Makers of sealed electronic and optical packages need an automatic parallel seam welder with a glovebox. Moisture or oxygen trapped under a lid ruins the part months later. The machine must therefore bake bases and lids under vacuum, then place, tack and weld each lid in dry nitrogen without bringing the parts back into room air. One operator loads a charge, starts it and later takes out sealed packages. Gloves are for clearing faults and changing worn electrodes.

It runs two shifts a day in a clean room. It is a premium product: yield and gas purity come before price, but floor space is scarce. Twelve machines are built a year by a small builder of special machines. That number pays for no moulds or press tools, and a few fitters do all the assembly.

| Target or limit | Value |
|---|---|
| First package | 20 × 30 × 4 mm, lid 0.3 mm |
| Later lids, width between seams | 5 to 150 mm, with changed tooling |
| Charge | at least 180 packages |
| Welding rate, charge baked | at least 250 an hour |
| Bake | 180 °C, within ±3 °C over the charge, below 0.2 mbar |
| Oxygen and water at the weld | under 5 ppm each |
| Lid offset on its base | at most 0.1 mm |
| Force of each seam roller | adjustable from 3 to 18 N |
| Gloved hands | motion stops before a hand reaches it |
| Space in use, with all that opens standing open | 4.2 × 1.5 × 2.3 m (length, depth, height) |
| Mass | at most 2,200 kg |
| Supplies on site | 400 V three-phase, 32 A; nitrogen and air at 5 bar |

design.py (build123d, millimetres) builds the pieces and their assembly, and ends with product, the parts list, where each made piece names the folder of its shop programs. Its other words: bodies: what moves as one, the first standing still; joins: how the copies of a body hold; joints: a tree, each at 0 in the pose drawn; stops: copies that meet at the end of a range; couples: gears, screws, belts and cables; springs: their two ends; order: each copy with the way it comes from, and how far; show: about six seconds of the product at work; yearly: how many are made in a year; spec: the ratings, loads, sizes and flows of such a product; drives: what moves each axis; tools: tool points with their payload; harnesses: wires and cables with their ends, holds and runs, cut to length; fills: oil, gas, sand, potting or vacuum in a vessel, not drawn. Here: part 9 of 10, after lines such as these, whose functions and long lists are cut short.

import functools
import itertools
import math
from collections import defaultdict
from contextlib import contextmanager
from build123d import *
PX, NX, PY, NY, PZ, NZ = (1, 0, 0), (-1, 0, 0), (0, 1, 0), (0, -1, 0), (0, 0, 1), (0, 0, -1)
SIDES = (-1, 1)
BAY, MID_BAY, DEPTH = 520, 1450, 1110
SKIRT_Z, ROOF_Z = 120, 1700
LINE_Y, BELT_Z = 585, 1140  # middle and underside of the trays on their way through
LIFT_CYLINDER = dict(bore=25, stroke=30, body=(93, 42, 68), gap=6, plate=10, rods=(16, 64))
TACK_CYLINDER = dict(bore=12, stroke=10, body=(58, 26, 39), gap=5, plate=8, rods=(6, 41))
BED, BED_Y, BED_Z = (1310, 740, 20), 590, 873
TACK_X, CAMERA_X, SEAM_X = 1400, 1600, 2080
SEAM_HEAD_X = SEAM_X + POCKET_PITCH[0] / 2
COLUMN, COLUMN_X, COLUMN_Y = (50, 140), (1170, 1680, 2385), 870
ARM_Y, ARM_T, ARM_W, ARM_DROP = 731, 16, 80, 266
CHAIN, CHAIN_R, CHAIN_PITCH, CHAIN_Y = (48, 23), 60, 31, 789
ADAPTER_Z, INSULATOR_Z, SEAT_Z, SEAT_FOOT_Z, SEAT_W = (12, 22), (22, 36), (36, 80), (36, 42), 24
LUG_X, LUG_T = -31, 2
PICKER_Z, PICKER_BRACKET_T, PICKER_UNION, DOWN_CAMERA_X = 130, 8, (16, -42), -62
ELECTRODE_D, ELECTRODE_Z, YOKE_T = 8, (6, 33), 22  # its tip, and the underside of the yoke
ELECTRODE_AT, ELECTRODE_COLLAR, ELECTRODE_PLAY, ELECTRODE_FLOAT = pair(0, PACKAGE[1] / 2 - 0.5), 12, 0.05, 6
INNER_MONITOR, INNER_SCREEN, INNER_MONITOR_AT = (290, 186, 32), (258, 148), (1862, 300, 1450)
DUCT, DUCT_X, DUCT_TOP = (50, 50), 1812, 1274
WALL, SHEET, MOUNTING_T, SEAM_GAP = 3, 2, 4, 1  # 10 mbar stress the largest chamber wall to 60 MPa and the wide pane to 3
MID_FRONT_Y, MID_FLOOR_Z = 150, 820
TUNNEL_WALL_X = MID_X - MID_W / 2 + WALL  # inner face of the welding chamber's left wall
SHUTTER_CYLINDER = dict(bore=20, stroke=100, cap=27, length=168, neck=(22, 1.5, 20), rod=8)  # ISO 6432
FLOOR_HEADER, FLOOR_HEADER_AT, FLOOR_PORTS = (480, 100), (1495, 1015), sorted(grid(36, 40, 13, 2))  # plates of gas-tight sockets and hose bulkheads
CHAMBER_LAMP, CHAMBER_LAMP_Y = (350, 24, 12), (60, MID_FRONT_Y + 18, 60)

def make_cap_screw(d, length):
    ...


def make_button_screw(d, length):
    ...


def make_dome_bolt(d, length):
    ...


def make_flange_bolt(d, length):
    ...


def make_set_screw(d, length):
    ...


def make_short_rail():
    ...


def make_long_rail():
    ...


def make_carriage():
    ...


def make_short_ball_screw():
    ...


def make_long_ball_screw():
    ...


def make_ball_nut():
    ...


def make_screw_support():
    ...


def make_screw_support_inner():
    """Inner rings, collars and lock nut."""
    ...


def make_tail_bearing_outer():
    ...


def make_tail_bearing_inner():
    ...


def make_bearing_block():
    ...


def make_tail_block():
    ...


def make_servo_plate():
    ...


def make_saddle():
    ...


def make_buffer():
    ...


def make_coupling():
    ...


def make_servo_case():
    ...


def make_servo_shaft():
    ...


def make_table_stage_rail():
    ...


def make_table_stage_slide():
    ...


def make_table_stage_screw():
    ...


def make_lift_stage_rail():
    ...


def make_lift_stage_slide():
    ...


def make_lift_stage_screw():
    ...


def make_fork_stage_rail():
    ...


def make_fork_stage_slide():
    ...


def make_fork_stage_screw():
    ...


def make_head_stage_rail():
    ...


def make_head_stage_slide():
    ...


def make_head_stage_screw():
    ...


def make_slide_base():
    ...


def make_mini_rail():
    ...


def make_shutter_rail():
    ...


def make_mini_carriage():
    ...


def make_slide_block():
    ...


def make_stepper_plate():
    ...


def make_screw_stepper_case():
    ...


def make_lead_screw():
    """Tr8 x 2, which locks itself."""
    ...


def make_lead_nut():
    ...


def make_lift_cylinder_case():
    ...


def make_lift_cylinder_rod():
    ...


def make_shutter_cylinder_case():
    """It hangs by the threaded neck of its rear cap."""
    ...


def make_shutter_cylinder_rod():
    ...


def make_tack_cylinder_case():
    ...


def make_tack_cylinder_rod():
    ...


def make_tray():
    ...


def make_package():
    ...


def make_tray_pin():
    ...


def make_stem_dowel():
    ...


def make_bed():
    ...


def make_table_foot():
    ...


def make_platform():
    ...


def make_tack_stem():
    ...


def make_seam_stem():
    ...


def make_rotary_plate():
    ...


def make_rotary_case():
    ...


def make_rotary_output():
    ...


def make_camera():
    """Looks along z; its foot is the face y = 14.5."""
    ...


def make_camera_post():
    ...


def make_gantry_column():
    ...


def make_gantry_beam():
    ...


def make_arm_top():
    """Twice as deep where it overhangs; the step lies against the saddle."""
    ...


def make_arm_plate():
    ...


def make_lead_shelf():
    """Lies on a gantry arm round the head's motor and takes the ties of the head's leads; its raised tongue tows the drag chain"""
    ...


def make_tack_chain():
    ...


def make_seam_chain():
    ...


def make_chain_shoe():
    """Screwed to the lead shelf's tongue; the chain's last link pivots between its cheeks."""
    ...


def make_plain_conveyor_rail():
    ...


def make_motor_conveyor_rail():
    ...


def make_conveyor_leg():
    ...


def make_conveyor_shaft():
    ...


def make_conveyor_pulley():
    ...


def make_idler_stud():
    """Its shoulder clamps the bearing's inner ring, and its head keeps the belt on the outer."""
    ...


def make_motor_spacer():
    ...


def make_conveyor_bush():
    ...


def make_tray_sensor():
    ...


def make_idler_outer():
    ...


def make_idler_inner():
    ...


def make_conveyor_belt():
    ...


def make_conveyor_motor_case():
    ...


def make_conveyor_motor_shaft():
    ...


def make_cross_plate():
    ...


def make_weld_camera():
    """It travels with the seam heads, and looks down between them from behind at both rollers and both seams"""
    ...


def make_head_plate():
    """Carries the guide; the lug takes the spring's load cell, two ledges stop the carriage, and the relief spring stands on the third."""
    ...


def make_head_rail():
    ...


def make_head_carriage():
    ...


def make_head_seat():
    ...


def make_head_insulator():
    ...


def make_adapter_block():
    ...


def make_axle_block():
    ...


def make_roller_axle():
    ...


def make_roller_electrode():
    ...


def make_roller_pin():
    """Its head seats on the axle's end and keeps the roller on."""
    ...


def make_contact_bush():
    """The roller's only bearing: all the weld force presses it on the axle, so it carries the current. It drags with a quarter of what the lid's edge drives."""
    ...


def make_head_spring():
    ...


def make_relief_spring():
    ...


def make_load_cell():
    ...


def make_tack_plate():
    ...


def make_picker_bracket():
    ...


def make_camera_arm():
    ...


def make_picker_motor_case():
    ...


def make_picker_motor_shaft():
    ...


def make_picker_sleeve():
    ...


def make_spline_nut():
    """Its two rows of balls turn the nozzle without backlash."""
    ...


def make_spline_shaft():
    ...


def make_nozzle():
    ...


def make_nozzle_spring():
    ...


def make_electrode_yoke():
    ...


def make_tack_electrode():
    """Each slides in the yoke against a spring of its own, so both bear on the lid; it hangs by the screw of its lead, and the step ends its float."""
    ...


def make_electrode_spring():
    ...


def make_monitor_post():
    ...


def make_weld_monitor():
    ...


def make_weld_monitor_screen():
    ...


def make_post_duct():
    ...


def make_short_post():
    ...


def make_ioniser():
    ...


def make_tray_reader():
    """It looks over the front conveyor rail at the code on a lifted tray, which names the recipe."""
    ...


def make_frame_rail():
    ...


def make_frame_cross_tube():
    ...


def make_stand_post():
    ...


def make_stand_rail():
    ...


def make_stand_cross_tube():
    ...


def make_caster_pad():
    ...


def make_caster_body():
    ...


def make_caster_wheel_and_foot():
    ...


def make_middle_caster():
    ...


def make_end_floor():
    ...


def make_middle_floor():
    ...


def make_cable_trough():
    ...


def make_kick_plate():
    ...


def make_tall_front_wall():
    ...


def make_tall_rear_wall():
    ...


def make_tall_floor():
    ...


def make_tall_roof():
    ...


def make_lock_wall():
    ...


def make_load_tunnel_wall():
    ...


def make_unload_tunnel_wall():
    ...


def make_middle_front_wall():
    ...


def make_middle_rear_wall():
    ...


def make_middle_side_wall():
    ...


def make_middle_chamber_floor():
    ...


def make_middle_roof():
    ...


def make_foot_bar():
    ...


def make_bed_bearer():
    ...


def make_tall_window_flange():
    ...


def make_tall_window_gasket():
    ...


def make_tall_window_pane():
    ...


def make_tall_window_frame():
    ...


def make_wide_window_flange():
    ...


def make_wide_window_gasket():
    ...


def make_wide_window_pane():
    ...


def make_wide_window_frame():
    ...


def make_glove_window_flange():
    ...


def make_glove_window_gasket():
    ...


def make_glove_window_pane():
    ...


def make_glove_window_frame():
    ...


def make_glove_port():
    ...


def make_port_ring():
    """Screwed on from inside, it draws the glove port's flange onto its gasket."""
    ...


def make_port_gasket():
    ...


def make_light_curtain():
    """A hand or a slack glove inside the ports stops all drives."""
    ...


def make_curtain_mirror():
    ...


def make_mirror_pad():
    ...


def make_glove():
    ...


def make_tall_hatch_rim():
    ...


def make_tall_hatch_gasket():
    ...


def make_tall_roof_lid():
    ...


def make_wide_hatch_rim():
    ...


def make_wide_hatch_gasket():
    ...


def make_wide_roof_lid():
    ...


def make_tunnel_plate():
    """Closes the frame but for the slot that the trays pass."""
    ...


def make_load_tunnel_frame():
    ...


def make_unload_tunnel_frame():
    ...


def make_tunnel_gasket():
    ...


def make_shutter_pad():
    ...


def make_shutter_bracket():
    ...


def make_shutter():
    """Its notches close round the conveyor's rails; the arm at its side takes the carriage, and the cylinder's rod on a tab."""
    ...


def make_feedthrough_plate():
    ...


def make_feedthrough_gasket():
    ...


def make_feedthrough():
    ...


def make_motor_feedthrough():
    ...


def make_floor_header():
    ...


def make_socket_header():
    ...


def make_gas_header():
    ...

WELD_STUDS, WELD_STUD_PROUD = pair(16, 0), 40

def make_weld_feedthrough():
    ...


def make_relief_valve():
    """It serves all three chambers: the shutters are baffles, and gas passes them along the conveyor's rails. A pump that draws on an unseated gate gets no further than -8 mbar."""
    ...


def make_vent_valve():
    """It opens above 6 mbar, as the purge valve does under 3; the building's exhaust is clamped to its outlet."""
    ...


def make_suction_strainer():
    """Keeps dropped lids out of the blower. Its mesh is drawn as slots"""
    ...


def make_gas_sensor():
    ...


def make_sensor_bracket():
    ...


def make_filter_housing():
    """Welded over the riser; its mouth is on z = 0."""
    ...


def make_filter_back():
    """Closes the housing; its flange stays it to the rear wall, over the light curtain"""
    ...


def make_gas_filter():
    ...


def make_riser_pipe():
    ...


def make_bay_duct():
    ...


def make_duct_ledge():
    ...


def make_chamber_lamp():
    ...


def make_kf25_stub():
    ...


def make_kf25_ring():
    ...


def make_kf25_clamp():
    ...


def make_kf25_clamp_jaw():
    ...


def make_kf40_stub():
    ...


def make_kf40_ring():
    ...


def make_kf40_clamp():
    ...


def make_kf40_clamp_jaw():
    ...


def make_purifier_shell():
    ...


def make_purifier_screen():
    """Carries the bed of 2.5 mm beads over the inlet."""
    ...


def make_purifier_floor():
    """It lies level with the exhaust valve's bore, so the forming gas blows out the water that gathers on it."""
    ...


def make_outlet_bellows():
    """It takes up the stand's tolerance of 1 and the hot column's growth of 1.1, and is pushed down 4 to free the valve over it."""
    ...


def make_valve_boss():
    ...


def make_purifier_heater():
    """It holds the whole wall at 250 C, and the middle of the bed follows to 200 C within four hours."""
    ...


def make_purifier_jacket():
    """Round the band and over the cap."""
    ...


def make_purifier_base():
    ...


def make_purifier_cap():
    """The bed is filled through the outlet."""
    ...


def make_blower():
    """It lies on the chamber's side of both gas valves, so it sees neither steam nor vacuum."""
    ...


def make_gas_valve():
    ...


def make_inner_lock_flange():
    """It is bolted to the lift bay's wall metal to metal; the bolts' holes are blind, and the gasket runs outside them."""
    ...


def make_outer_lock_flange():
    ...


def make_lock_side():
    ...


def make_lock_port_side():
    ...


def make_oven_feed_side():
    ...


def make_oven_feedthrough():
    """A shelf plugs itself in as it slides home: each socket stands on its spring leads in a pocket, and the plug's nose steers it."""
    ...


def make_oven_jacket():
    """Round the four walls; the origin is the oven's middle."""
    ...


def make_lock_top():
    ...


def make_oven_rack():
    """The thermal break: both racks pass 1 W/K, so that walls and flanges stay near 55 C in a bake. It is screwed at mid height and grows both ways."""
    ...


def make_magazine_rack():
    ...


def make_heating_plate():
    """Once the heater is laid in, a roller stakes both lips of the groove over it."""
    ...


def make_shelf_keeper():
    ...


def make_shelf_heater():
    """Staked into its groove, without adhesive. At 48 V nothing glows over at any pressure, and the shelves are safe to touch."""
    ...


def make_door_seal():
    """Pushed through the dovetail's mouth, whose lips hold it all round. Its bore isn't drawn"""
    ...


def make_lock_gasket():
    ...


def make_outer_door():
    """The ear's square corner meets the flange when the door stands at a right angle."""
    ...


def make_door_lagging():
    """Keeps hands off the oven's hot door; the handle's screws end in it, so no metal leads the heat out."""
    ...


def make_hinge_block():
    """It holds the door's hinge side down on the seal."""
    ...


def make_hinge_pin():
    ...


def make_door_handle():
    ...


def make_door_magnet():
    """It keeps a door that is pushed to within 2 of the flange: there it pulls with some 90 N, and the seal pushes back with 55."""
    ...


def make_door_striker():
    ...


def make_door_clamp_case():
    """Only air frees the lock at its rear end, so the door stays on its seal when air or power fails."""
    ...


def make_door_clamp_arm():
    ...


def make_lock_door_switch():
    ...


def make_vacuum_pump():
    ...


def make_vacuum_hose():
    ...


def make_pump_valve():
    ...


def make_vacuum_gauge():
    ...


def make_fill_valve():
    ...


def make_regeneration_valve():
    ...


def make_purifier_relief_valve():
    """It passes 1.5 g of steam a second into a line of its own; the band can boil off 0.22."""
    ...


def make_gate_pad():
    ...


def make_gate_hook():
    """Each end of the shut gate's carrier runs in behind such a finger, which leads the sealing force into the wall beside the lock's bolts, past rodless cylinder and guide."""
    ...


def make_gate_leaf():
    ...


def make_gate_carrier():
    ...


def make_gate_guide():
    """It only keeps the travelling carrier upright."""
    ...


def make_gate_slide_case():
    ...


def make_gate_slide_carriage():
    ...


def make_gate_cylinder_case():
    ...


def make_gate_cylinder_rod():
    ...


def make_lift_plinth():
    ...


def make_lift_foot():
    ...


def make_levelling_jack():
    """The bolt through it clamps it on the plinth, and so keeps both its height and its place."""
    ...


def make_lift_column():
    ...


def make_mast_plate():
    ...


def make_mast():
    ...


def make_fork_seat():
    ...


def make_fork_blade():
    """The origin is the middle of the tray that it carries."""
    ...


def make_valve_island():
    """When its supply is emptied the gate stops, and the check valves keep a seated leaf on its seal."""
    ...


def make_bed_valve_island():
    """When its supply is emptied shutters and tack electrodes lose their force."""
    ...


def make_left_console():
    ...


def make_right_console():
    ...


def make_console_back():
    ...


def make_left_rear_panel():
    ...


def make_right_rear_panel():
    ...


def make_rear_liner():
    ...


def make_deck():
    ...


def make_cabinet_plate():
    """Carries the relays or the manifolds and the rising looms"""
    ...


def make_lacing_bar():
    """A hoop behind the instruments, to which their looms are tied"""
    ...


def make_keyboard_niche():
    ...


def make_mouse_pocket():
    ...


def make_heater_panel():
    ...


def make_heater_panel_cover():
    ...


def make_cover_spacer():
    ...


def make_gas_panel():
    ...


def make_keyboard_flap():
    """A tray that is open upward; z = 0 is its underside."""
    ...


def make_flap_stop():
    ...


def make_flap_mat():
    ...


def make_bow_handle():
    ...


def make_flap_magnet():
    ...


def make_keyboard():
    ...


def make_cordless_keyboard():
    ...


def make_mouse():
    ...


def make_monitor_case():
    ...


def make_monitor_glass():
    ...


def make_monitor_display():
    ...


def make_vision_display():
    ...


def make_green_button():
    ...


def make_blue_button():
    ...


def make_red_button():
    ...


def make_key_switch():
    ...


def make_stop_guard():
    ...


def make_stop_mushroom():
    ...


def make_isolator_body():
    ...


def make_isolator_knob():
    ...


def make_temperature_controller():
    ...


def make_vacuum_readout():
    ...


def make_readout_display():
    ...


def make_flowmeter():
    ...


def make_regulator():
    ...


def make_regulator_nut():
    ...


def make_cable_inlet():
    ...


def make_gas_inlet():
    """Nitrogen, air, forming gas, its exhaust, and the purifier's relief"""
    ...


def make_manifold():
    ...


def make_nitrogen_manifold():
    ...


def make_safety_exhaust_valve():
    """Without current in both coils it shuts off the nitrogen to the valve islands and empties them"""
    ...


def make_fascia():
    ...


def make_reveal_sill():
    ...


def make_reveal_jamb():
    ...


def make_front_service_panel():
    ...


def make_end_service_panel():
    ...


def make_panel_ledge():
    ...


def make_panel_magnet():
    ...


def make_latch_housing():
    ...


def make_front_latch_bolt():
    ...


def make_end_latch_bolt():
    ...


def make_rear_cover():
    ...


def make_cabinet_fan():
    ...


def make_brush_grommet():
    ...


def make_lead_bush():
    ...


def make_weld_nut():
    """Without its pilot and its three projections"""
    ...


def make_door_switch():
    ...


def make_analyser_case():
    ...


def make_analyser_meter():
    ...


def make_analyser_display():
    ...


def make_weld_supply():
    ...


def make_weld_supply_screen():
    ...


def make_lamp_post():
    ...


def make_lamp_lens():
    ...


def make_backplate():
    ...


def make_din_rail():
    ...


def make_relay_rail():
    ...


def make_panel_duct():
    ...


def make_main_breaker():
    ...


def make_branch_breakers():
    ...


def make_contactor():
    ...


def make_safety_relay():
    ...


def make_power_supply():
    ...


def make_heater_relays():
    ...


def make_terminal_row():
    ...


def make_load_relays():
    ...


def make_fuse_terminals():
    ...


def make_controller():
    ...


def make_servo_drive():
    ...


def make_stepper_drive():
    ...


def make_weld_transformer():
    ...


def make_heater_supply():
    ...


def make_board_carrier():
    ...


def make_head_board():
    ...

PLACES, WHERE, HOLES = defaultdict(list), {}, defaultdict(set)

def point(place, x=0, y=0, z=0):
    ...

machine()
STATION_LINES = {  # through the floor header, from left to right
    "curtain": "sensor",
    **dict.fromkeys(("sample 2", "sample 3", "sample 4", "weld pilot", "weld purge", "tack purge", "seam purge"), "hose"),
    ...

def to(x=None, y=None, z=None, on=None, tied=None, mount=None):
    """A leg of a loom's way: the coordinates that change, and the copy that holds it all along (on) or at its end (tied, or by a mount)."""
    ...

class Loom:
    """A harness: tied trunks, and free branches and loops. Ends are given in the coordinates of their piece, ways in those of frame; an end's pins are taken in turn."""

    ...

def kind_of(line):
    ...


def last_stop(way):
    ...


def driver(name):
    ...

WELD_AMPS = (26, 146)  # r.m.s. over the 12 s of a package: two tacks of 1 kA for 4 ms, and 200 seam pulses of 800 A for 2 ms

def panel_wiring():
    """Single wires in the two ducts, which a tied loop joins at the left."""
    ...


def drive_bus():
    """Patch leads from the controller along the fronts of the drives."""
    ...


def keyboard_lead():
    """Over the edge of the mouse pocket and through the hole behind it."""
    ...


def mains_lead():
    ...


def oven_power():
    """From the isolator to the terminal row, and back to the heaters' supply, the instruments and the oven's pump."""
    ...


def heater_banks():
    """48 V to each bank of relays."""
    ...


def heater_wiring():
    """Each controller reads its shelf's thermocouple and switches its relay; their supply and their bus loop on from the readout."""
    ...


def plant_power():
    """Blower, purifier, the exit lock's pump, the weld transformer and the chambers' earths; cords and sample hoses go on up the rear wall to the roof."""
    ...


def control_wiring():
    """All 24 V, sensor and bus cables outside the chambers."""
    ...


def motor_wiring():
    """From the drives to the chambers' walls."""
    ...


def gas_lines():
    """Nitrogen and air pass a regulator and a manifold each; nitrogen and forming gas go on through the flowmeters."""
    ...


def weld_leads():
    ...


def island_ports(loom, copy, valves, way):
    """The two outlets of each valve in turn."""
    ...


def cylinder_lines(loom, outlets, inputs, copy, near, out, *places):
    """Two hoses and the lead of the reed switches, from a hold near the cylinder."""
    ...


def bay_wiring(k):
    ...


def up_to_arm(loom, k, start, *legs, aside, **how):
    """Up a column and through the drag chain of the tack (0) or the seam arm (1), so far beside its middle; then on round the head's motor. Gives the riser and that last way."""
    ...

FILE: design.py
def weld_circuit():
    """From the two studs to the tack electrodes and the rollers; the controller lowers only one pair at a time, and that one carries the pulse."""
    with Loom("Weld circuit", "Bay duct-3", bend=45) as loom:
        behind, low = DEPTH - WALL - 9, MID_FLOOR_Z + WELD_STUD_PROUD
        root = loom.hold(Vector(1900, behind, low), Vector(PX), on="Middle rear wall-1")
        studs = [loom.loop(root, loom.end("Weld feedthrough-1", "ring M8", (u, 0, -WELD_STUD_PROUD), NY, NZ)) for u, _ in WELD_STUDS]
        _, tack = up_to_arm(loom, 0, root, to(x=1125, on="Middle rear wall-1"), to(y=1000, z=BED_Z + 30), to(y=CHAIN_Y), aside=-9)
        _, seam = up_to_arm(loom, 1, (1660, behind, low), to(y=1060, z=1000), to(y=CHAIN_Y), aside=-9)
        for n, (stud, side, pole) in enumerate(zip(studs, SIDES, "+-"), 1):
            _, y = ELECTRODE_AT[n - 1]
            lug = loom.loop(last_stop(tack), loom.end(f"Tack electrode-{n}", "ring M5", (0, 0, ELECTRODE_Z[1] + YOKE_T), PX, PZ), 440, (CAMERA_X + 140, LINE_Y + 20 + y, 1390))
            loom.wire(stud, lug, [f"weld {pole}"], "6 mm2 flex silicone", WELD_AMPS[0], "black")
            lug = loom.loop(seam.stops[0] if side < 0 else last_stop(seam), loom.end(f"Adapter block-{n}", "ring M6", (LUG_X, 0, ADAPTER_Z[1]), NX, PZ), 600 - 40 * side, (SEAM_HEAD_X + side * 150, 610, 1500), (SEAM_HEAD_X + side * 230, 560, 1330))
            loom.wire(stud, lug, [f"weld {pole}"], "35 mm2 flex silicone", WELD_AMPS[1], "black")

def station_wiring():
    """All else that runs in the welding chamber."""
    with Loom("Station", "Bay duct-3", bend=50) as loom:
        island, bed, on_bed, y = "Bed valve island-1", "Bed-1", BED_Z + 14, FLOOR_HEADER_AT[1]
        root = loom.anchor(bed, (2000, 945, on_bed), PX)
        tack, tack_arm = up_to_arm(loom, 0, root, to(x=1930), to(x=1840, y=y, z=960), to(x=1250), to(y=CHAIN_Y), aside=8)
        middle = loom.way((1770, y, 960), to(y=900), to(x=1740, y=810, z=on_bed), to(y=405, on=bed), to(x=TACK_X + 155, on=bed), to(y=690, on=bed), to(x=TACK_X + 95), to(y=LINE_Y, tied=bed), back=True)
        seam, seam_arm = up_to_arm(loom, 1, (1770, 900, 960), to(y=CHAIN_Y), aside=8)
        valves = loom.way((1740, 735, on_bed), to(x=SEAM_X - 95, on=bed), to(y=LINE_Y, tied=bed))
        lamp, wall = loom.unit("Chamber lamp-2"), "Middle side wall-2"
        right = loom.way(root, to(x=2335, on=bed), to(y=330, on=bed), to(x=2478, y=215, z=980), to(z=ROOF_Z - 9, on=wall), to(x=2420, y=CHAMBER_LAMP_Y[1]), to(x=2000, on="Middle roof-1"), end=lamp, bend=40)
        left = loom.way((1290, y, 960), to(x=TUNNEL_WALL_X + 7, y=975, z=1080), to(z=1370, on="Middle side wall-1"), bend=40)
        ports = {line: loom.drop(loom.port(line, -1), tack) for line in STATION_LINES if kind_of(line) != "hose" or "pilot" in line}
        supply, bus, inputs = (loom.drop(loom.end(island, by, (25, v, 40), PX, pitch=2.5), tack, True) for by, v in (("fitting", 50), ("lead", 30), ("ferrule", -20)))
        loom.hose(ports["weld pilot"], supply)
        loom.cable(ports["weld bus"], bus, "Ethernet")
        loom.cable(ports["weld supply"], inputs, "24 V", shared=True)
        outlets, loads = island_ports(loom, island, 6, valves), {}
        # Tables: each has a rolling loop beside its stage.
        for n, way, x, side in ((1, middle, TACK_X, 1), (2, valves, SEAM_X, -1)):
            case = f"Lift cylinder case-{n}"
            moving = loom.loop(last_stop(way), loom.anchor(f"Table foot-{n}", (x + side * 45, LINE_Y + 35, 945), PY), 290, (x + side * 70, LINE_Y - 105, 912))
            cylinder_lines(loom, outlets, inputs, case, moving, NX, *((-LIFT_CYLINDER["body"][0] / 2, -side * 12, w) for w in (12, 32, 52)))
        turn = loom.way((SEAM_X + 75, 945, on_bed), to(y=800, z=BED_Z + 4), to(y=LINE_Y, tied=bed), cover=None)
        loads["seam turn"] = loom.loop(last_stop(turn), loom.unit("Rotary case-1"), 350, (SEAM_X + 70, LINE_Y - 140, 950))
        for k, way in enumerate((left, right)):
            case, size = f"Shutter cylinder case-{k + 1}", SHUTTER_CYLINDER
            near = loom.breakout(Vector(point(WHERE[case], 0, -70, 210)), 0, [way])
            cylinder_lines(loom, outlets, inputs, case, near, NY, (0, -size["cap"] / 2, 10), (0, -size["cap"] / 2, size["length"] - 10), (0, -size["bore"] / 2 - 0.7, 90))
        # Heads: free arcs from the arms take up the Z and width strokes.
        for line, way in (("tack z", tack_arm), ("seam z", seam_arm)):
            loads[line] = loom.loop(way.stops[0], loom.unit(driver(line)), 190, (way.points[0].X - 55, ARM_Y + 18, way.points[0].Z))
        front = last_stop(tack_arm)
        for v, w in ((-7, 30), (7, 10), (0, 20)):
            end = loom.loop(front, loom.end("Tack cylinder case-1", "fitting" if v else "lead", (TACK_CYLINDER["body"][0] / 2, v, w), PX), 385, (CAMERA_X + 150, 655 - v, 1420))
            loom.hose(next(outlets), end, 4) if v else loom.cable(inputs, end, "sensor", "tack cylinder")
        loom.hose(next(outlets), loom.loop(front, loom.fitting("Picker motor case-1", (PICKER_UNION[0], 0, PICKER_UNION[1]), PX), 300, (CAMERA_X + 130, LINE_Y + 30, 1450)), 4)
        loads["picker turn"] = loom.loop(front, loom.unit("Picker motor case-1"), 325, (CAMERA_X + 130, LINE_Y + 45, 1450))
        loads["down camera"] = loom.loop(tack_arm.stops[0], loom.unit("Camera-2"), 390, (CAMERA_X - 95, 680, 1570))
        for n, (hand, side, start) in enumerate(zip(("left", "right"), SIDES, (seam_arm.stops[0], last_stop(seam_arm))), 1):
            loads[f"{hand} width"] = loom.loop(start, loom.unit(driver(f"{hand} width")), 520, (SEAM_HEAD_X + side * 280, 660, 1420))
            loads[f"{hand} cell"] = loom.loop(start, loom.unit(f"Load cell-{n}"), 450 - 30 * side, (SEAM_HEAD_X + side * 110, 540, 1430))
        # What stands still.
        for x, line in ((COLUMN_X[1], "tack x"), (COLUMN_X[2], "seam x")):
            loads[line], column = loom.unit(driver(line)), f"Gantry column-{COLUMN_X.index(x) + 1}"
            loom.way((x + 50, y, 960) if line == "tack x" else (x - 110, 945, on_bed), to(x=x, y=COLUMN_Y + COLUMN[1] / 2 + 5, z=1050), to(z=1250, on=column), to(x=loom.nodes[loads[line]][0].X, y=975, z=1420), end=loads[line], bend=45, cover=None)
        post = loom.way((1740, 440, on_bed), to(x=DUCT_X, y=400), to(y=INNER_MONITOR_AT[1] + DUCT[1] / 2), to(z=DUCT_TOP), bend=20)
        legs = [loom.way((x, y0, on_bed), to(x=x1, y=y1, z=950), to(z=1040, tied=leg), bend=35) for x, y0, x1, y1, leg in ((1740, 500, 1854, 453, "Conveyor leg-8"), (1640, 405, 1644, 453, "Conveyor leg-2"), (1830, 735, 1870, 733, "Conveyor leg-6"))]
        for line, way in (("tack y", tack), ("seam y", right), ("load belt", middle), ("unload belt", legs[0])):
            loads[line] = loom.drop(loom.unit(driver(line)), way)
        loads["up camera"] = loom.drop(loom.unit("Camera-1"), middle)
        loads["curtain"] = loom.drop(loom.unit("Light curtain-1"), tack)
        for line, load in loads.items():
            loom.cable(ports[line], load, kind_of(line), line)
        camera = loom.loop(seam_arm.stops[0], loom.unit("Weld camera-1"), 520, (SEAM_HEAD_X - 150, 725, 1400))
        monitor = loom.drop(loom.unit("Weld monitor-1"), post)
        loom.lead(camera, monitor, "coax", 2.8)
        for load in (lamp, monitor, loom.drop(loom.unit("Ioniser-1"), middle)):
            loom.cable(inputs, load, "24 V", shared=True)
        for copy, way in (("Gas sensor-2", right), ("Tray reader-1", middle), ("Tray sensor-1", legs[1]), ("Tray sensor-2", legs[2])):
            loom.cable(inputs, loom.drop(loom.unit(copy), way), "sensor", copy.lower(), True)


def wiring():
    for harness in (panel_wiring, drive_bus, keyboard_lead, mains_lead, oven_power, heater_banks, heater_wiring, plant_power, control_wiring, motor_wiring, gas_lines, weld_leads, weld_circuit, station_wiring):
        harness()
    for k in range(2):
        bay_wiring(k)


wiring()


def copies_of(name, shape):
    return [place * shape for place in PLACES[name]]


# ============================== Assembly ==============================
if __name__ == "__main__":
    assembly = Compound(children=[
        *copies_of("Short rail", make_short_rail()),  # Short rail
        *copies_of("Long rail", make_long_rail()),  # Long rail
        *copies_of("Carriage", make_carriage()),  # Carriage
        *copies_of("Short ball screw", make_short_ball_screw()),  # Short ball screw
        *copies_of("Long ball screw", make_long_ball_screw()),  # Long ball screw
        *copies_of("Ball nut", make_ball_nut()),  # Ball nut
        *copies_of("Screw support", make_screw_support()),  # Screw support
        *copies_of("Screw support inner", make_screw_support_inner()),  # Screw support inner
        *copies_of("Tail bearing outer", make_tail_bearing_outer()),  # Tail bearing outer
        *copies_of("Tail bearing inner", make_tail_bearing_inner()),  # Tail bearing inner
        *copies_of("Bearing block", make_bearing_block()),  # Bearing block
        *copies_of("Tail block", make_tail_block()),  # Tail block
        *copies_of("Servo plate", make_servo_plate()),  # Servo plate
        *copies_of("Saddle", make_saddle()),  # Saddle
        *copies_of("Buffer", make_buffer()),  # Buffer
        *copies_of("Coupling", make_coupling()),  # Coupling
        *copies_of("Servo case", make_servo_case()),  # Servo case
        *copies_of("Servo shaft", make_servo_shaft()),  # Servo shaft
        *copies_of("Table stage rail", make_table_stage_rail()),  # Table stage rail
        *copies_of("Table stage slide", make_table_stage_slide()),  # Table stage slide
        *copies_of("Table stage screw", make_table_stage_screw()),  # Table stage screw
        *copies_of("Lift stage rail", make_lift_stage_rail()),  # Lift stage rail
        *copies_of("Lift stage slide", make_lift_stage_slide()),  # Lift stage slide
        *copies_of("Lift stage screw", make_lift_stage_screw()),  # Lift stage screw
        *copies_of("Fork stage rail", make_fork_stage_rail()),  # Fork stage rail
        *copies_of("Fork stage slide", make_fork_stage_slide()),  # Fork stage slide
        *copies_of("Fork stage screw", make_fork_stage_screw()),  # Fork stage screw
        *copies_of("Head stage rail", make_head_stage_rail()),  # Head stage rail
        *copies_of("Head stage slide", make_head_stage_slide()),  # Head stage slide
        *copies_of("Head stage screw", make_head_stage_screw()),  # Head stage screw
        *copies_of("Slide base", make_slide_base()),  # Slide base
        *copies_of("Mini rail", make_mini_rail()),  # Mini rail
        *copies_of("Shutter rail", make_shutter_rail()),  # Shutter rail
        *copies_of("Mini carriage", make_mini_carriage()),  # Mini carriage
        *copies_of("Slide block", make_slide_block()),  # Slide block
        *copies_of("Stepper plate", make_stepper_plate()),  # Stepper plate
        *copies_of("Screw stepper case", make_screw_stepper_case()),  # Screw stepper case
        *copies_of("Lead screw", make_lead_screw()),  # Lead screw
        *copies_of("Lead nut", make_lead_nut()),  # Lead nut
        *copies_of("Lift cylinder case", make_lift_cylinder_case()),  # Lift cylinder case
        *copies_of("Lift cylinder rod", make_lift_cylinder_rod()),  # Lift cylinder rod
        *copies_of("Shutter cylinder case", make_shutter_cylinder_case()),  # Shutter cylinder case
        *copies_of("Shutter cylinder rod", make_shutter_cylinder_rod()),  # Shutter cylinder rod
        *copies_of("Tack cylinder case", make_tack_cylinder_case()),  # Tack cylinder case
        *copies_of("Tack cylinder rod", make_tack_cylinder_rod()),  # Tack cylinder rod
        *copies_of("Tray", make_tray()),  # Tray
        *copies_of("Package", make_package()),  # Package
        *copies_of("Tray pin", make_tray_pin()),  # Tray pin
        *copies_of("Stem dowel", make_stem_dowel()),  # Stem dowel
        *copies_of("Bed", make_bed()),  # Bed
        *copies_of("Table foot", make_table_foot()),  # Table foot
        *copies_of("Platform", make_platform()),  # Platform
        *copies_of("Tack stem", make_tack_stem()),  # Tack stem
        *copies_of("Seam stem", make_seam_stem()),  # Seam stem
        *copies_of("Rotary plate", make_rotary_plate()),  # Rotary plate
        *copies_of("Rotary case", make_rotary_case()),  # Rotary case
        *copies_of("Rotary output", make_rotary_output()),  # Rotary output
        *copies_of("Camera", make_camera()),  # Camera
        *copies_of("Camera post", make_camera_post()),  # Camera post
        *copies_of("Gantry column", make_gantry_column()),  # Gantry column
        *copies_of("Gantry beam", make_gantry_beam()),  # Gantry beam
        *copies_of("Arm top", make_arm_top()),  # Arm top
        *copies_of("Arm plate", make_arm_plate()),  # Arm plate
        *copies_of("Lead shelf", make_lead_shelf()),  # Lead shelf
        *copies_of("Tack chain", make_tack_chain()),  # Tack chain
        *copies_of("Seam chain", make_seam_chain()),  # Seam chain
        *copies_of("Chain shoe", make_chain_shoe()),  # Chain shoe
        *copies_of("Plain conveyor rail", make_plain_conveyor_rail()),  # Plain conveyor rail
        *copies_of("Motor conveyor rail", make_motor_conveyor_rail()),  # Motor conveyor rail
        *copies_of("Conveyor leg", make_conveyor_leg()),  # Conveyor leg
        *copies_of("Conveyor shaft", make_conveyor_shaft()),  # Conveyor shaft
        *copies_of("Conveyor pulley", make_conveyor_pulley()),  # Conveyor pulley
        *copies_of("Idler stud", make_idler_stud()),  # Idler stud
        *copies_of("Motor spacer", make_motor_spacer()),  # Motor spacer
        *copies_of("Conveyor bush", make_conveyor_bush()),  # Conveyor bush
        *copies_of("Tray sensor", make_tray_sensor()),  # Tray sensor
        *copies_of("Idler outer", make_idler_outer()),  # Idler outer
        *copies_of("Idler inner", make_idler_inner()),  # Idler inner
        *copies_of("Conveyor belt", make_conveyor_belt()),  # Conveyor belt
        *copies_of("Conveyor motor case", make_conveyor_motor_case()),  # Conveyor motor case
        *copies_of("Conveyor motor shaft", make_conveyor_motor_shaft()),  # Conveyor motor shaft
        *copies_of("Cross plate", make_cross_plate()),  # Cross plate
        *copies_of("Head plate", make_head_plate()),  # Head plate
        *copies_of("Head rail", make_head_rail()),  # Head rail
        *copies_of("Head carriage", make_head_carriage()),  # Head carriage
        *copies_of("Head seat", make_head_seat()),  # Head seat
        *copies_of("Head insulator", make_head_insulator()),  # Head insulator
        *copies_of("Adapter block", make_adapter_block()),  # Adapter block
        *copies_of("Axle block", make_axle_block()),  # Axle block
        *copies_of("Roller axle", make_roller_axle()),  # Roller axle
        *copies_of("Roller electrode", make_roller_electrode()),  # Roller electrode
        *copies_of("Roller pin", make_roller_pin()),  # Roller pin
        *copies_of("Contact bush", make_contact_bush()),  # Contact bush
        *copies_of("Head spring", make_head_spring()),  # Head spring
        *copies_of("Relief spring", make_relief_spring()),  # Relief spring
        *copies_of("Load cell", make_load_cell()),  # Load cell
        *copies_of("Tack plate", make_tack_plate()),  # Tack plate
        *copies_of("Picker bracket", make_picker_bracket()),  # Picker bracket
        *copies_of("Camera arm", make_camera_arm()),  # Camera arm
        *copies_of("Picker motor case", make_picker_motor_case()),  # Picker motor case
        *copies_of("Picker motor shaft", make_picker_motor_shaft()),  # Picker motor shaft
        *copies_of("Picker sleeve", make_picker_sleeve()),  # Picker sleeve
        *copies_of("Spline nut", make_spline_nut()),  # Spline nut
        *copies_of("Spline shaft", make_spline_shaft()),  # Spline shaft
        *copies_of("Nozzle", make_nozzle()),  # Nozzle
        *copies_of("Nozzle spring", make_nozzle_spring()),  # Nozzle spring
        *copies_of("Electrode yoke", make_electrode_yoke()),  # Electrode yoke
        *copies_of("Tack electrode", make_tack_electrode()),  # Tack electrode
        *copies_of("Electrode spring", make_electrode_spring()),  # Electrode spring
        *copies_of("Monitor post", make_monitor_post()),  # Monitor post
        *copies_of("Weld monitor", make_weld_monitor()),  # Weld monitor
        *copies_of("Weld monitor screen", make_weld_monitor_screen()),  # Weld monitor screen
        *copies_of("Post duct", make_post_duct()),  # Post duct
        *copies_of("Short post", make_short_post()),  # Short post
        *copies_of("Ioniser", make_ioniser()),  # Ioniser
        *copies_of("Weld camera", make_weld_camera()),  # Weld camera
        *copies_of("Tray reader", make_tray_reader()),  # Tray reader
        *copies_of("Frame rail", make_frame_rail()),  # Frame rail
        *copies_of("Frame cross tube", make_frame_cross_tube()),  # Frame cross tube
        *copies_of("Stand post", make_stand_post()),  # Stand post
        *copies_of("Stand rail", make_stand_rail()),  # Stand rail
        *copies_of("Stand cross tube", make_stand_cross_tube()),  # Stand cross tube
        *copies_of("Caster pad", make_caster_pad()),  # Caster pad
        *copies_of("Caster body", make_caster_body()),  # Caster body
        *copies_of("Caster wheel and foot", make_caster_wheel_and_foot()),  # Caster wheel and foot
        *copies_of("Middle caster", make_middle_caster()),  # Middle caster
        *copies_of("End floor", make_end_floor()),  # End floor
        *copies_of("Middle floor", make_middle_floor()),  # Middle floor
        *copies_of("Cable trough", make_cable_trough()),  # Cable trough
        *copies_of("Kick plate", make_kick_plate()),  # Kick plate
        *copies_of("Tall front wall", make_tall_front_wall()),  # Tall front wall
        *copies_of("Tall rear wall", make_tall_rear_wall()),  # Tall rear wall
        *copies_of("Tall floor", make_tall_floor()),  # Tall floor
        *copies_of("Tall roof", make_tall_roof()),  # Tall roof
        *copies_of("Lock wall", make_lock_wall()),  # Lock wall
        *copies_of("Load tunnel wall", make_load_tunnel_wall()),  # Load tunnel wall
        *copies_of("Unload tunnel wall", make_unload_tunnel_wall()),  # Unload tunnel wall
        *copies_of("Middle front wall", make_middle_front_wall()),  # Middle front wall
        *copies_of("Middle rear wall", make_middle_rear_wall()),  # Middle rear wall
        *copies_of("Middle side wall", make_middle_side_wall()),  # Middle side wall
        *copies_of("Middle chamber floor", make_middle_chamber_floor()),  # Middle chamber floor
        *copies_of("Middle roof", make_middle_roof()),  # Middle roof
        *copies_of("Foot bar", make_foot_bar()),  # Foot bar
        *copies_of("Bed bearer", make_bed_bearer()),  # Bed bearer
        *copies_of("Tall window flange", make_tall_window_flange()),  # Tall window flange
        *copies_of("Tall window gasket", make_tall_window_gasket()),  # Tall window gasket
        *copies_of("Tall window pane", make_tall_window_pane()),  # Tall window pane
        *copies_of("Tall window frame", make_tall_window_frame()),  # Tall window frame
        *copies_of("Wide window flange", make_wide_window_flange()),  # Wide window flange
        *copies_of("Wide window gasket", make_wide_window_gasket()),  # Wide window gasket
        *copies_of("Wide window pane", make_wide_window_pane()),  # Wide window pane
        *copies_of("Wide window frame", make_wide_window_frame()),  # Wide window frame
        *copies_of("Glove window flange", make_glove_window_flange()),  # Glove window flange
        *copies_of("Glove window gasket", make_glove_window_gasket()),  # Glove window gasket
        *copies_of("Glove window pane", make_glove_window_pane()),  # Glove window pane
        *copies_of("Glove window frame", make_glove_window_frame()),  # Glove window frame
        *copies_of("Glove port", make_glove_port()),  # Glove port
        *copies_of("Port ring", make_port_ring()),  # Port ring
        *copies_of("Port gasket", make_port_gasket()),  # Port gasket
        *copies_of("Light curtain", make_light_curtain()),  # Light curtain
        *copies_of("Curtain mirror", make_curtain_mirror()),  # Curtain mirror
        *copies_of("Mirror pad", make_mirror_pad()),  # Mirror pad
        *copies_of("Glove", make_glove()),  # Glove
        *copies_of("Tall hatch rim", make_tall_hatch_rim()),  # Tall hatch rim
        *copies_of("Tall hatch gasket", make_tall_hatch_gasket()),  # Tall hatch gasket
        *copies_of("Tall roof lid", make_tall_roof_lid()),  # Tall roof lid
        *copies_of("Wide hatch rim", make_wide_hatch_rim()),  # Wide hatch rim
        *copies_of("Wide hatch gasket", make_wide_hatch_gasket()),  # Wide hatch gasket
        *copies_of("Wide roof lid", make_wide_roof_lid()),  # Wide roof lid
        *copies_of("Tunnel plate", make_tunnel_plate()),  # Tunnel plate
        *copies_of("Load tunnel frame", make_load_tunnel_frame()),  # Load tunnel frame
        *copies_of("Unload tunnel frame", make_unload_tunnel_frame()),  # Unload tunnel frame
        *copies_of("Tunnel gasket", make_tunnel_gasket()),  # Tunnel gasket
        *copies_of("Shutter pad", make_shutter_pad()),  # Shutter pad
        *copies_of("Shutter bracket", make_shutter_bracket()),  # Shutter bracket
        *copies_of("Shutter", make_shutter()),  # Shutter
        *copies_of("Feedthrough plate", make_feedthrough_plate()),  # Feedthrough plate
        *copies_of("Feedthrough gasket", make_feedthrough_gasket()),  # Feedthrough gasket
        *copies_of("Feedthrough", make_feedthrough()),  # Feedthrough
        *copies_of("Motor feedthrough", make_motor_feedthrough()),  # Motor feedthrough
        *copies_of("Floor header", make_floor_header()),  # Floor header
        *copies_of("Socket header", make_socket_header()),  # Socket header
        *copies_of("Gas header", make_gas_header()),  # Gas header
        *copies_of("Weld feedthrough", make_weld_feedthrough()),  # Weld feedthrough
        *copies_of("Relief valve", make_relief_valve()),  # Relief valve
        *copies_of("Vent valve", make_vent_valve()),  # Vent valve
        *copies_of("Suction strainer", make_suction_strainer()),  # Suction strainer
        *copies_of("Gas sensor", make_gas_sensor()),  # Gas sensor
        *copies_of("Sensor bracket", make_sensor_bracket()),  # Sensor bracket
        *copies_of("Filter housing", make_filter_housing()),  # Filter housing
        *copies_of("Filter back", make_filter_back()),  # Filter back
        *copies_of("Gas filter", make_gas_filter()),  # Gas filter
        *copies_of("Riser pipe", make_riser_pipe()),  # Riser pipe
        *copies_of("Bay duct", make_bay_duct()),  # Bay duct
        *copies_of("Duct ledge", make_duct_ledge()),  # Duct ledge
        *copies_of("Chamber lamp", make_chamber_lamp()),  # Chamber lamp
        *copies_of("KF25 stub", make_kf25_stub()),  # KF25 stub
        *copies_of("KF25 ring", make_kf25_ring()),  # KF25 ring
        *copies_of("KF25 clamp", make_kf25_clamp()),  # KF25 clamp
        *copies_of("KF25 clamp jaw", make_kf25_clamp_jaw()),  # KF25 clamp jaw
        *copies_of("KF40 stub", make_kf40_stub()),  # KF40 stub
        *copies_of("KF40 ring", make_kf40_ring()),  # KF40 ring
        *copies_of("KF40 clamp", make_kf40_clamp()),  # KF40 clamp
        *copies_of("KF40 clamp jaw", make_kf40_clamp_jaw()),  # KF40 clamp jaw
        *copies_of("Purifier shell", make_purifier_shell()),  # Purifier shell
        *copies_of("Purifier screen", make_purifier_screen()),  # Purifier screen
        *copies_of("Purifier floor", make_purifier_floor()),  # Purifier floor
        *copies_of("Outlet bellows", make_outlet_bellows()),  # Outlet bellows
        *copies_of("Valve boss", make_valve_boss()),  # Valve boss
        *copies_of("Purifier heater", make_purifier_heater()),  # Purifier heater
        *copies_of("Purifier jacket", make_purifier_jacket()),  # Purifier jacket
        *copies_of("Purifier base", make_purifier_base()),  # Purifier base
        *copies_of("Purifier cap", make_purifier_cap()),  # Purifier cap
        *copies_of("Blower", make_blower()),  # Blower
        *copies_of("Gas valve", make_gas_valve()),  # Gas valve
        *copies_of("Inner lock flange", make_inner_lock_flange()),  # Inner lock flange
        *copies_of("Outer lock flange", make_outer_lock_flange()),  # Outer lock flange
        *copies_of("Lock side", make_lock_side()),  # Lock side
        *copies_of("Lock port side", make_lock_port_side()),  # Lock port side
        *copies_of("Oven feed side", make_oven_feed_side()),  # Oven feed side
        *copies_of("Oven feedthrough", make_oven_feedthrough()),  # Oven feedthrough
        *copies_of("Oven jacket", make_oven_jacket()),  # Oven jacket
        *copies_of("Lock top", make_lock_top()),  # Lock top
        *copies_of("Oven rack", make_oven_rack()),  # Oven rack
        *copies_of("Magazine rack", make_magazine_rack()),  # Magazine rack
        *copies_of("Heating plate", make_heating_plate()),  # Heating plate
        *copies_of("Shelf keeper", make_shelf_keeper()),  # Shelf keeper
        *copies_of("Shelf heater", make_shelf_heater()),  # Shelf heater
        *copies_of("Door seal", make_door_seal()),  # Door seal
        *copies_of("Lock gasket", make_lock_gasket()),  # Lock gasket
        *copies_of("Outer door", make_outer_door()),  # Outer door
        *copies_of("Door lagging", make_door_lagging()),  # Door lagging
        *copies_of("Hinge block", make_hinge_block()),  # Hinge block
        *copies_of("Hinge pin", make_hinge_pin()),  # Hinge pin
        *copies_of("Door handle", make_door_handle()),  # Door handle
        *copies_of("Door magnet", make_door_magnet()),  # Door magnet
        *copies_of("Door striker", make_door_striker()),  # Door striker
        *copies_of("Door clamp case", make_door_clamp_case()),  # Door clamp case
        *copies_of("Door clamp arm", make_door_clamp_arm()),  # Door clamp arm
        *copies_of("Lock door switch", make_lock_door_switch()),  # Lock door switch
        *copies_of("Vacuum pump", make_vacuum_pump()),  # Vacuum pump
        *copies_of("Vacuum hose", make_vacuum_hose()),  # Vacuum hose
        *copies_of("Pump valve", make_pump_valve()),  # Pump valve
        *copies_of("Vacuum gauge", make_vacuum_gauge()),  # Vacuum gauge
        *copies_of("Fill valve", make_fill_valve()),  # Fill valve
        *copies_of("Regeneration valve", make_regeneration_valve()),  # Regeneration valve
        *copies_of("Purifier relief valve", make_purifier_relief_valve()),  # Purifier relief valve
        *copies_of("Gate pad", make_gate_pad()),  # Gate pad
        *copies_of("Gate hook", make_gate_hook()),  # Gate hook
        *copies_of("Gate leaf", make_gate_leaf()),  # Gate leaf
        *copies_of("Gate carrier", make_gate_carrier()),  # Gate carrier
        *copies_of("Gate guide", make_gate_guide()),  # Gate guide
        *copies_of("Gate slide case", make_gate_slide_case()),  # Gate slide case
        *copies_of("Gate slide carriage", make_gate_slide_carriage()),  # Gate slide carriage
        *copies_of("Gate cylinder case", make_gate_cylinder_case()),  # Gate cylinder case
        *copies_of("Gate cylinder rod", make_gate_cylinder_rod()),  # Gate cylinder rod
        *copies_of("Lift plinth", make_lift_plinth()),  # Lift plinth
        *copies_of("Lift foot", make_lift_foot()),  # Lift foot
        *copies_of("Levelling jack", make_levelling_jack()),  # Levelling jack
        *copies_of("Lift column", make_lift_column()),  # Lift column
        *copies_of("Mast plate", make_mast_plate()),  # Mast plate
        *copies_of("Mast", make_mast()),  # Mast
        *copies_of("Fork seat", make_fork_seat()),  # Fork seat
        *copies_of("Fork blade", make_fork_blade()),  # Fork blade
        *copies_of("Valve island", make_valve_island()),  # Valve island
        *copies_of("Bed valve island", make_bed_valve_island()),  # Bed valve island
        *copies_of("Left console", make_left_console()),  # Left console
        *copies_of("Right console", make_right_console()),  # Right console
        *copies_of("Console back", make_console_back()),  # Console back
        *copies_of("Left rear panel", make_left_rear_panel()),  # Left rear panel
        *copies_of("Right rear panel", make_right_rear_panel()),  # Right rear panel
        *copies_of("Rear liner", make_rear_liner()),  # Rear liner
        *copies_of("Deck", make_deck()),  # Deck
        *copies_of("Cabinet plate", make_cabinet_plate()),  # Cabinet plate
        *copies_of("Lacing bar", make_lacing_bar()),  # Lacing bar
        *copies_of("Keyboard niche", make_keyboard_niche()),  # Keyboard niche
        *copies_of("Mouse pocket", make_mouse_pocket()),  # Mouse pocket
        *copies_of("Heater panel", make_heater_panel()),  # Heater panel
        *copies_of("Heater panel cover", make_heater_panel_cover()),  # Heater panel cover
        *copies_of("Cover spacer", make_cover_spacer()),  # Cover spacer
        *copies_of("Gas panel", make_gas_panel()),  # Gas panel
        *copies_of("Keyboard flap", make_keyboard_flap()),  # Keyboard flap
        *copies_of("Flap stop", make_flap_stop()),  # Flap stop
        *copies_of("Flap mat", make_flap_mat()),  # Flap mat
        *copies_of("Bow handle", make_bow_handle()),  # Bow handle
        *copies_of("Flap magnet", make_flap_magnet()),  # Flap magnet
        *copies_of("Keyboard", make_keyboard()),  # Keyboard
        *copies_of("Cordless keyboard", make_cordless_keyboard()),  # Cordless keyboard
        *copies_of("Mouse", make_mouse()),  # Mouse
        *copies_of("Monitor case", make_monitor_case()),  # Monitor case
        *copies_of("Monitor glass", make_monitor_glass()),  # Monitor glass
        *copies_of("Monitor display", make_monitor_display()),  # Monitor display
        *copies_of("Vision display", make_vision_display()),  # Vision display
        *copies_of("Green button", make_green_button()),  # Green button
        *copies_of("Blue button", make_blue_button()),  # Blue button
        *copies_of("Red button", make_red_button()),  # Red button
        *copies_of("Key switch", make_key_switch()),  # Key switch
        *copies_of("Stop guard", make_stop_guard()),  # Stop guard

        *copies_of("Stop mushroom", make_stop_mushroom()),  # Stop mushroom
        *copies_of("Isolator body", make_isolator_body()),  # Isolator body
        *copies_of("Isolator knob", make_isolator_knob()),  # Isolator knob
        *copies_of("Temperature controller", make_temperature_controller()),  # Temperature controller
        *copies_of("Vacuum readout", make_vacuum_readout()),  # Vacuum readout
        *copies_of("Readout display", make_readout_display()),  # Readout display
        *copies_of("Flowmeter", make_flowmeter()),  # Flowmeter
        *copies_of("Regulator", make_regulator()),  # Regulator
        *copies_of("Regulator nut", make_regulator_nut()),  # Regulator nut
        *copies_of("Cable inlet", make_cable_inlet()),  # Cable inlet
        *copies_of("Gas inlet", make_gas_inlet()),  # Gas inlet
        *copies_of("Manifold", make_manifold()),  # Manifold
        *copies_of("Nitrogen manifold", make_nitrogen_manifold()),  # Nitrogen manifold
        *copies_of("Safety exhaust valve", make_safety_exhaust_valve()),  # Safety exhaust valve
        *copies_of("Fascia", make_fascia()),  # Fascia
        *copies_of("Reveal sill", make_reveal_sill()),  # Reveal sill
        *copies_of("Reveal jamb", make_reveal_jamb()),  # Reveal jamb
        *copies_of("Front service panel", make_front_service_panel()),  # Front service panel
        *copies_of("End service panel", make_end_service_panel()),  # End service panel
        *copies_of("Panel ledge", make_panel_ledge()),  # Panel ledge
        *copies_of("Panel magnet", make_panel_magnet()),  # Panel magnet
        *copies_of("Latch housing", make_latch_housing()),  # Latch housing
        *copies_of("Front latch bolt", make_front_latch_bolt()),  # Front latch bolt
        *copies_of("End latch bolt", make_end_latch_bolt()),  # End latch bolt
        *copies_of("Rear cover", make_rear_cover()),  # Rear cover
        *copies_of("Cabinet fan", make_cabinet_fan()),  # Cabinet fan
        *copies_of("Brush grommet", make_brush_grommet()),  # Brush grommet
        *copies_of("Lead bush", make_lead_bush()),  # Lead bush
        *copies_of("Weld nut", make_weld_nut()),  # Weld nut
        *copies_of("Door switch", make_door_switch()),  # Door switch
        *copies_of("Analyser case", make_analyser_case()),  # Analyser case
        *copies_of("Analyser meter", make_analyser_meter()),  # Analyser meter
        *copies_of("Analyser display", make_analyser_display()),  # Analyser display
        *copies_of("Weld supply", make_weld_supply()),  # Weld supply
        *copies_of("Weld supply screen", make_weld_supply_screen()),  # Weld supply screen
        *copies_of("Lamp post", make_lamp_post()),  # Lamp post
        *copies_of("Lamp lens", make_lamp_lens()),  # Lamp lens
        *copies_of("Backplate", make_backplate()),  # Backplate
        *copies_of("DIN rail", make_din_rail()),  # DIN rail
        *copies_of("Relay rail", make_relay_rail()),  # Relay rail
        *copies_of("Panel duct", make_panel_duct()),  # Panel duct
        *copies_of("Main breaker", make_main_breaker()),  # Main breaker
        *copies_of("Branch breakers", make_branch_breakers()),  # Branch breakers
        *copies_of("Contactor", make_contactor()),  # Contactor
        *copies_of("Safety relay", make_safety_relay()),  # Safety relay
        *copies_of("Power supply", make_power_supply()),  # Power supply
        *copies_of("Heater relays", make_heater_relays()),  # Heater relays
        *copies_of("Terminal row", make_terminal_row()),  # Terminal row
        *copies_of("Load relays", make_load_relays()),  # Load relays
        *copies_of("Fuse terminals", make_fuse_terminals()),  # Fuse terminals
        *copies_of("Controller", make_controller()),  # Controller
        *copies_of("Servo drive", make_servo_drive()),  # Servo drive
        *copies_of("Stepper drive", make_stepper_drive()),  # Stepper drive
        *copies_of("Weld transformer", make_weld_transformer()),  # Weld transformer
        *copies_of("Heater supply", make_heater_supply()),  # Heater supply
        *copies_of("Board carrier", make_board_carrier()),  # Board carrier
        *copies_of("Head board", make_head_board()),  # Head board
        *copies_of("Cap screw M6x10", make_cap_screw(6, 10)),  # Cap screw M6x10
        *copies_of("Cap screw M8x20", make_cap_screw(8, 20)),  # Cap screw M8x20
        *copies_of("Dome bolt M6x18", make_dome_bolt(6, 18)),  # Dome bolt M6x18
        *copies_of("Dome bolt M6x14", make_dome_bolt(6, 14)),  # Dome bolt M6x14
        *copies_of("Cap screw M6x55", make_cap_screw(6, 55)),  # Cap screw M6x55
        *copies_of("Cap screw M8x25", make_cap_screw(8, 25)),  # Cap screw M8x25
        *copies_of("Cap screw M6x16", make_cap_screw(6, 16)),  # Cap screw M6x16
        *copies_of("Cap screw M6x20", make_cap_screw(6, 20)),  # Cap screw M6x20
        *copies_of("Cap screw M5x20", make_cap_screw(5, 20)),  # Cap screw M5x20
        *copies_of("Cap screw M4x12", make_cap_screw(4, 12)),  # Cap screw M4x12
        *copies_of("Cap screw M4x14", make_cap_screw(4, 14)),  # Cap screw M4x14
        *copies_of("Button screw M4x10", make_button_screw(4, 10)),  # Button screw M4x10
        *copies_of("Cap screw M3x12", make_cap_screw(3, 12)),  # Cap screw M3x12
        *copies_of("Cap screw M3x6", make_cap_screw(3, 6)),  # Cap screw M3x6
        *copies_of("Cap screw M4x10", make_cap_screw(4, 10)),  # Cap screw M4x10
        *copies_of("Cap screw M4x35", make_cap_screw(4, 35)),  # Cap screw M4x35
        *copies_of("Cap screw M6x30", make_cap_screw(6, 30)),  # Cap screw M6x30
        *copies_of("Cap screw M4x30", make_cap_screw(4, 30)),  # Cap screw M4x30
        *copies_of("Cap screw M5x25", make_cap_screw(5, 25)),  # Cap screw M5x25
        *copies_of("Cap screw M3x20", make_cap_screw(3, 20)),  # Cap screw M3x20
        *copies_of("Cap screw M10x25", make_cap_screw(10, 25)),  # Cap screw M10x25
        *copies_of("Set screw M3x4", make_set_screw(3, 4)),  # Set screw M3x4
        *copies_of("Cap screw M5x50", make_cap_screw(5, 50)),  # Cap screw M5x50
        *copies_of("Cap screw M3x35", make_cap_screw(3, 35)),  # Cap screw M3x35
        *copies_of("Cap screw M4x16", make_cap_screw(4, 16)),  # Cap screw M4x16
        *copies_of("Cap screw M4x20", make_cap_screw(4, 20)),  # Cap screw M4x20
        *copies_of("Cap screw M4x25", make_cap_screw(4, 25)),  # Cap screw M4x25
        *copies_of("Cap screw M5x60", make_cap_screw(5, 60)),  # Cap screw M5x60
        *copies_of("Cap screw M5x16", make_cap_screw(5, 16)),  # Cap screw M5x16
        *copies_of("Cap screw M8x50", make_cap_screw(8, 50)),  # Cap screw M8x50
        *copies_of("Button screw M5x10", make_button_screw(5, 10)),  # Button screw M5x10
        *copies_of("Cap screw M2.5x10", make_cap_screw(2.5, 10)),  # Cap screw M2.5x10
        *copies_of("Set screw M3x3", make_set_screw(3, 3)),  # Set screw M3x3
        *copies_of("Cap screw M3x30", make_cap_screw(3, 30)),  # Cap screw M3x30
        *copies_of("Cap screw M3x8", make_cap_screw(3, 8)),  # Cap screw M3x8
        *copies_of("Set screw M4x4", make_set_screw(4, 4)),  # Set screw M4x4
        *copies_of("Cap screw M3x16", make_cap_screw(3, 16)),  # Cap screw M3x16
        *copies_of("Cap screw M10x40", make_cap_screw(10, 40)),  # Cap screw M10x40
        *copies_of("Button screw M4x6", make_button_screw(4, 6)),  # Button screw M4x6
        *copies_of("Button screw M8x16", make_button_screw(8, 16)),  # Button screw M8x16
        *copies_of("Cap screw M6x40", make_cap_screw(6, 40)),  # Cap screw M6x40
        *copies_of("Dome bolt M6x25", make_dome_bolt(6, 25)),  # Dome bolt M6x25
        *copies_of("Flange bolt M5x35", make_flange_bolt(5, 35)),  # Flange bolt M5x35
        *copies_of("Button screw M6x20", make_button_screw(6, 20)),  # Button screw M6x20
        *copies_of("Button screw M4x8", make_button_screw(4, 8)),  # Button screw M4x8
    ])
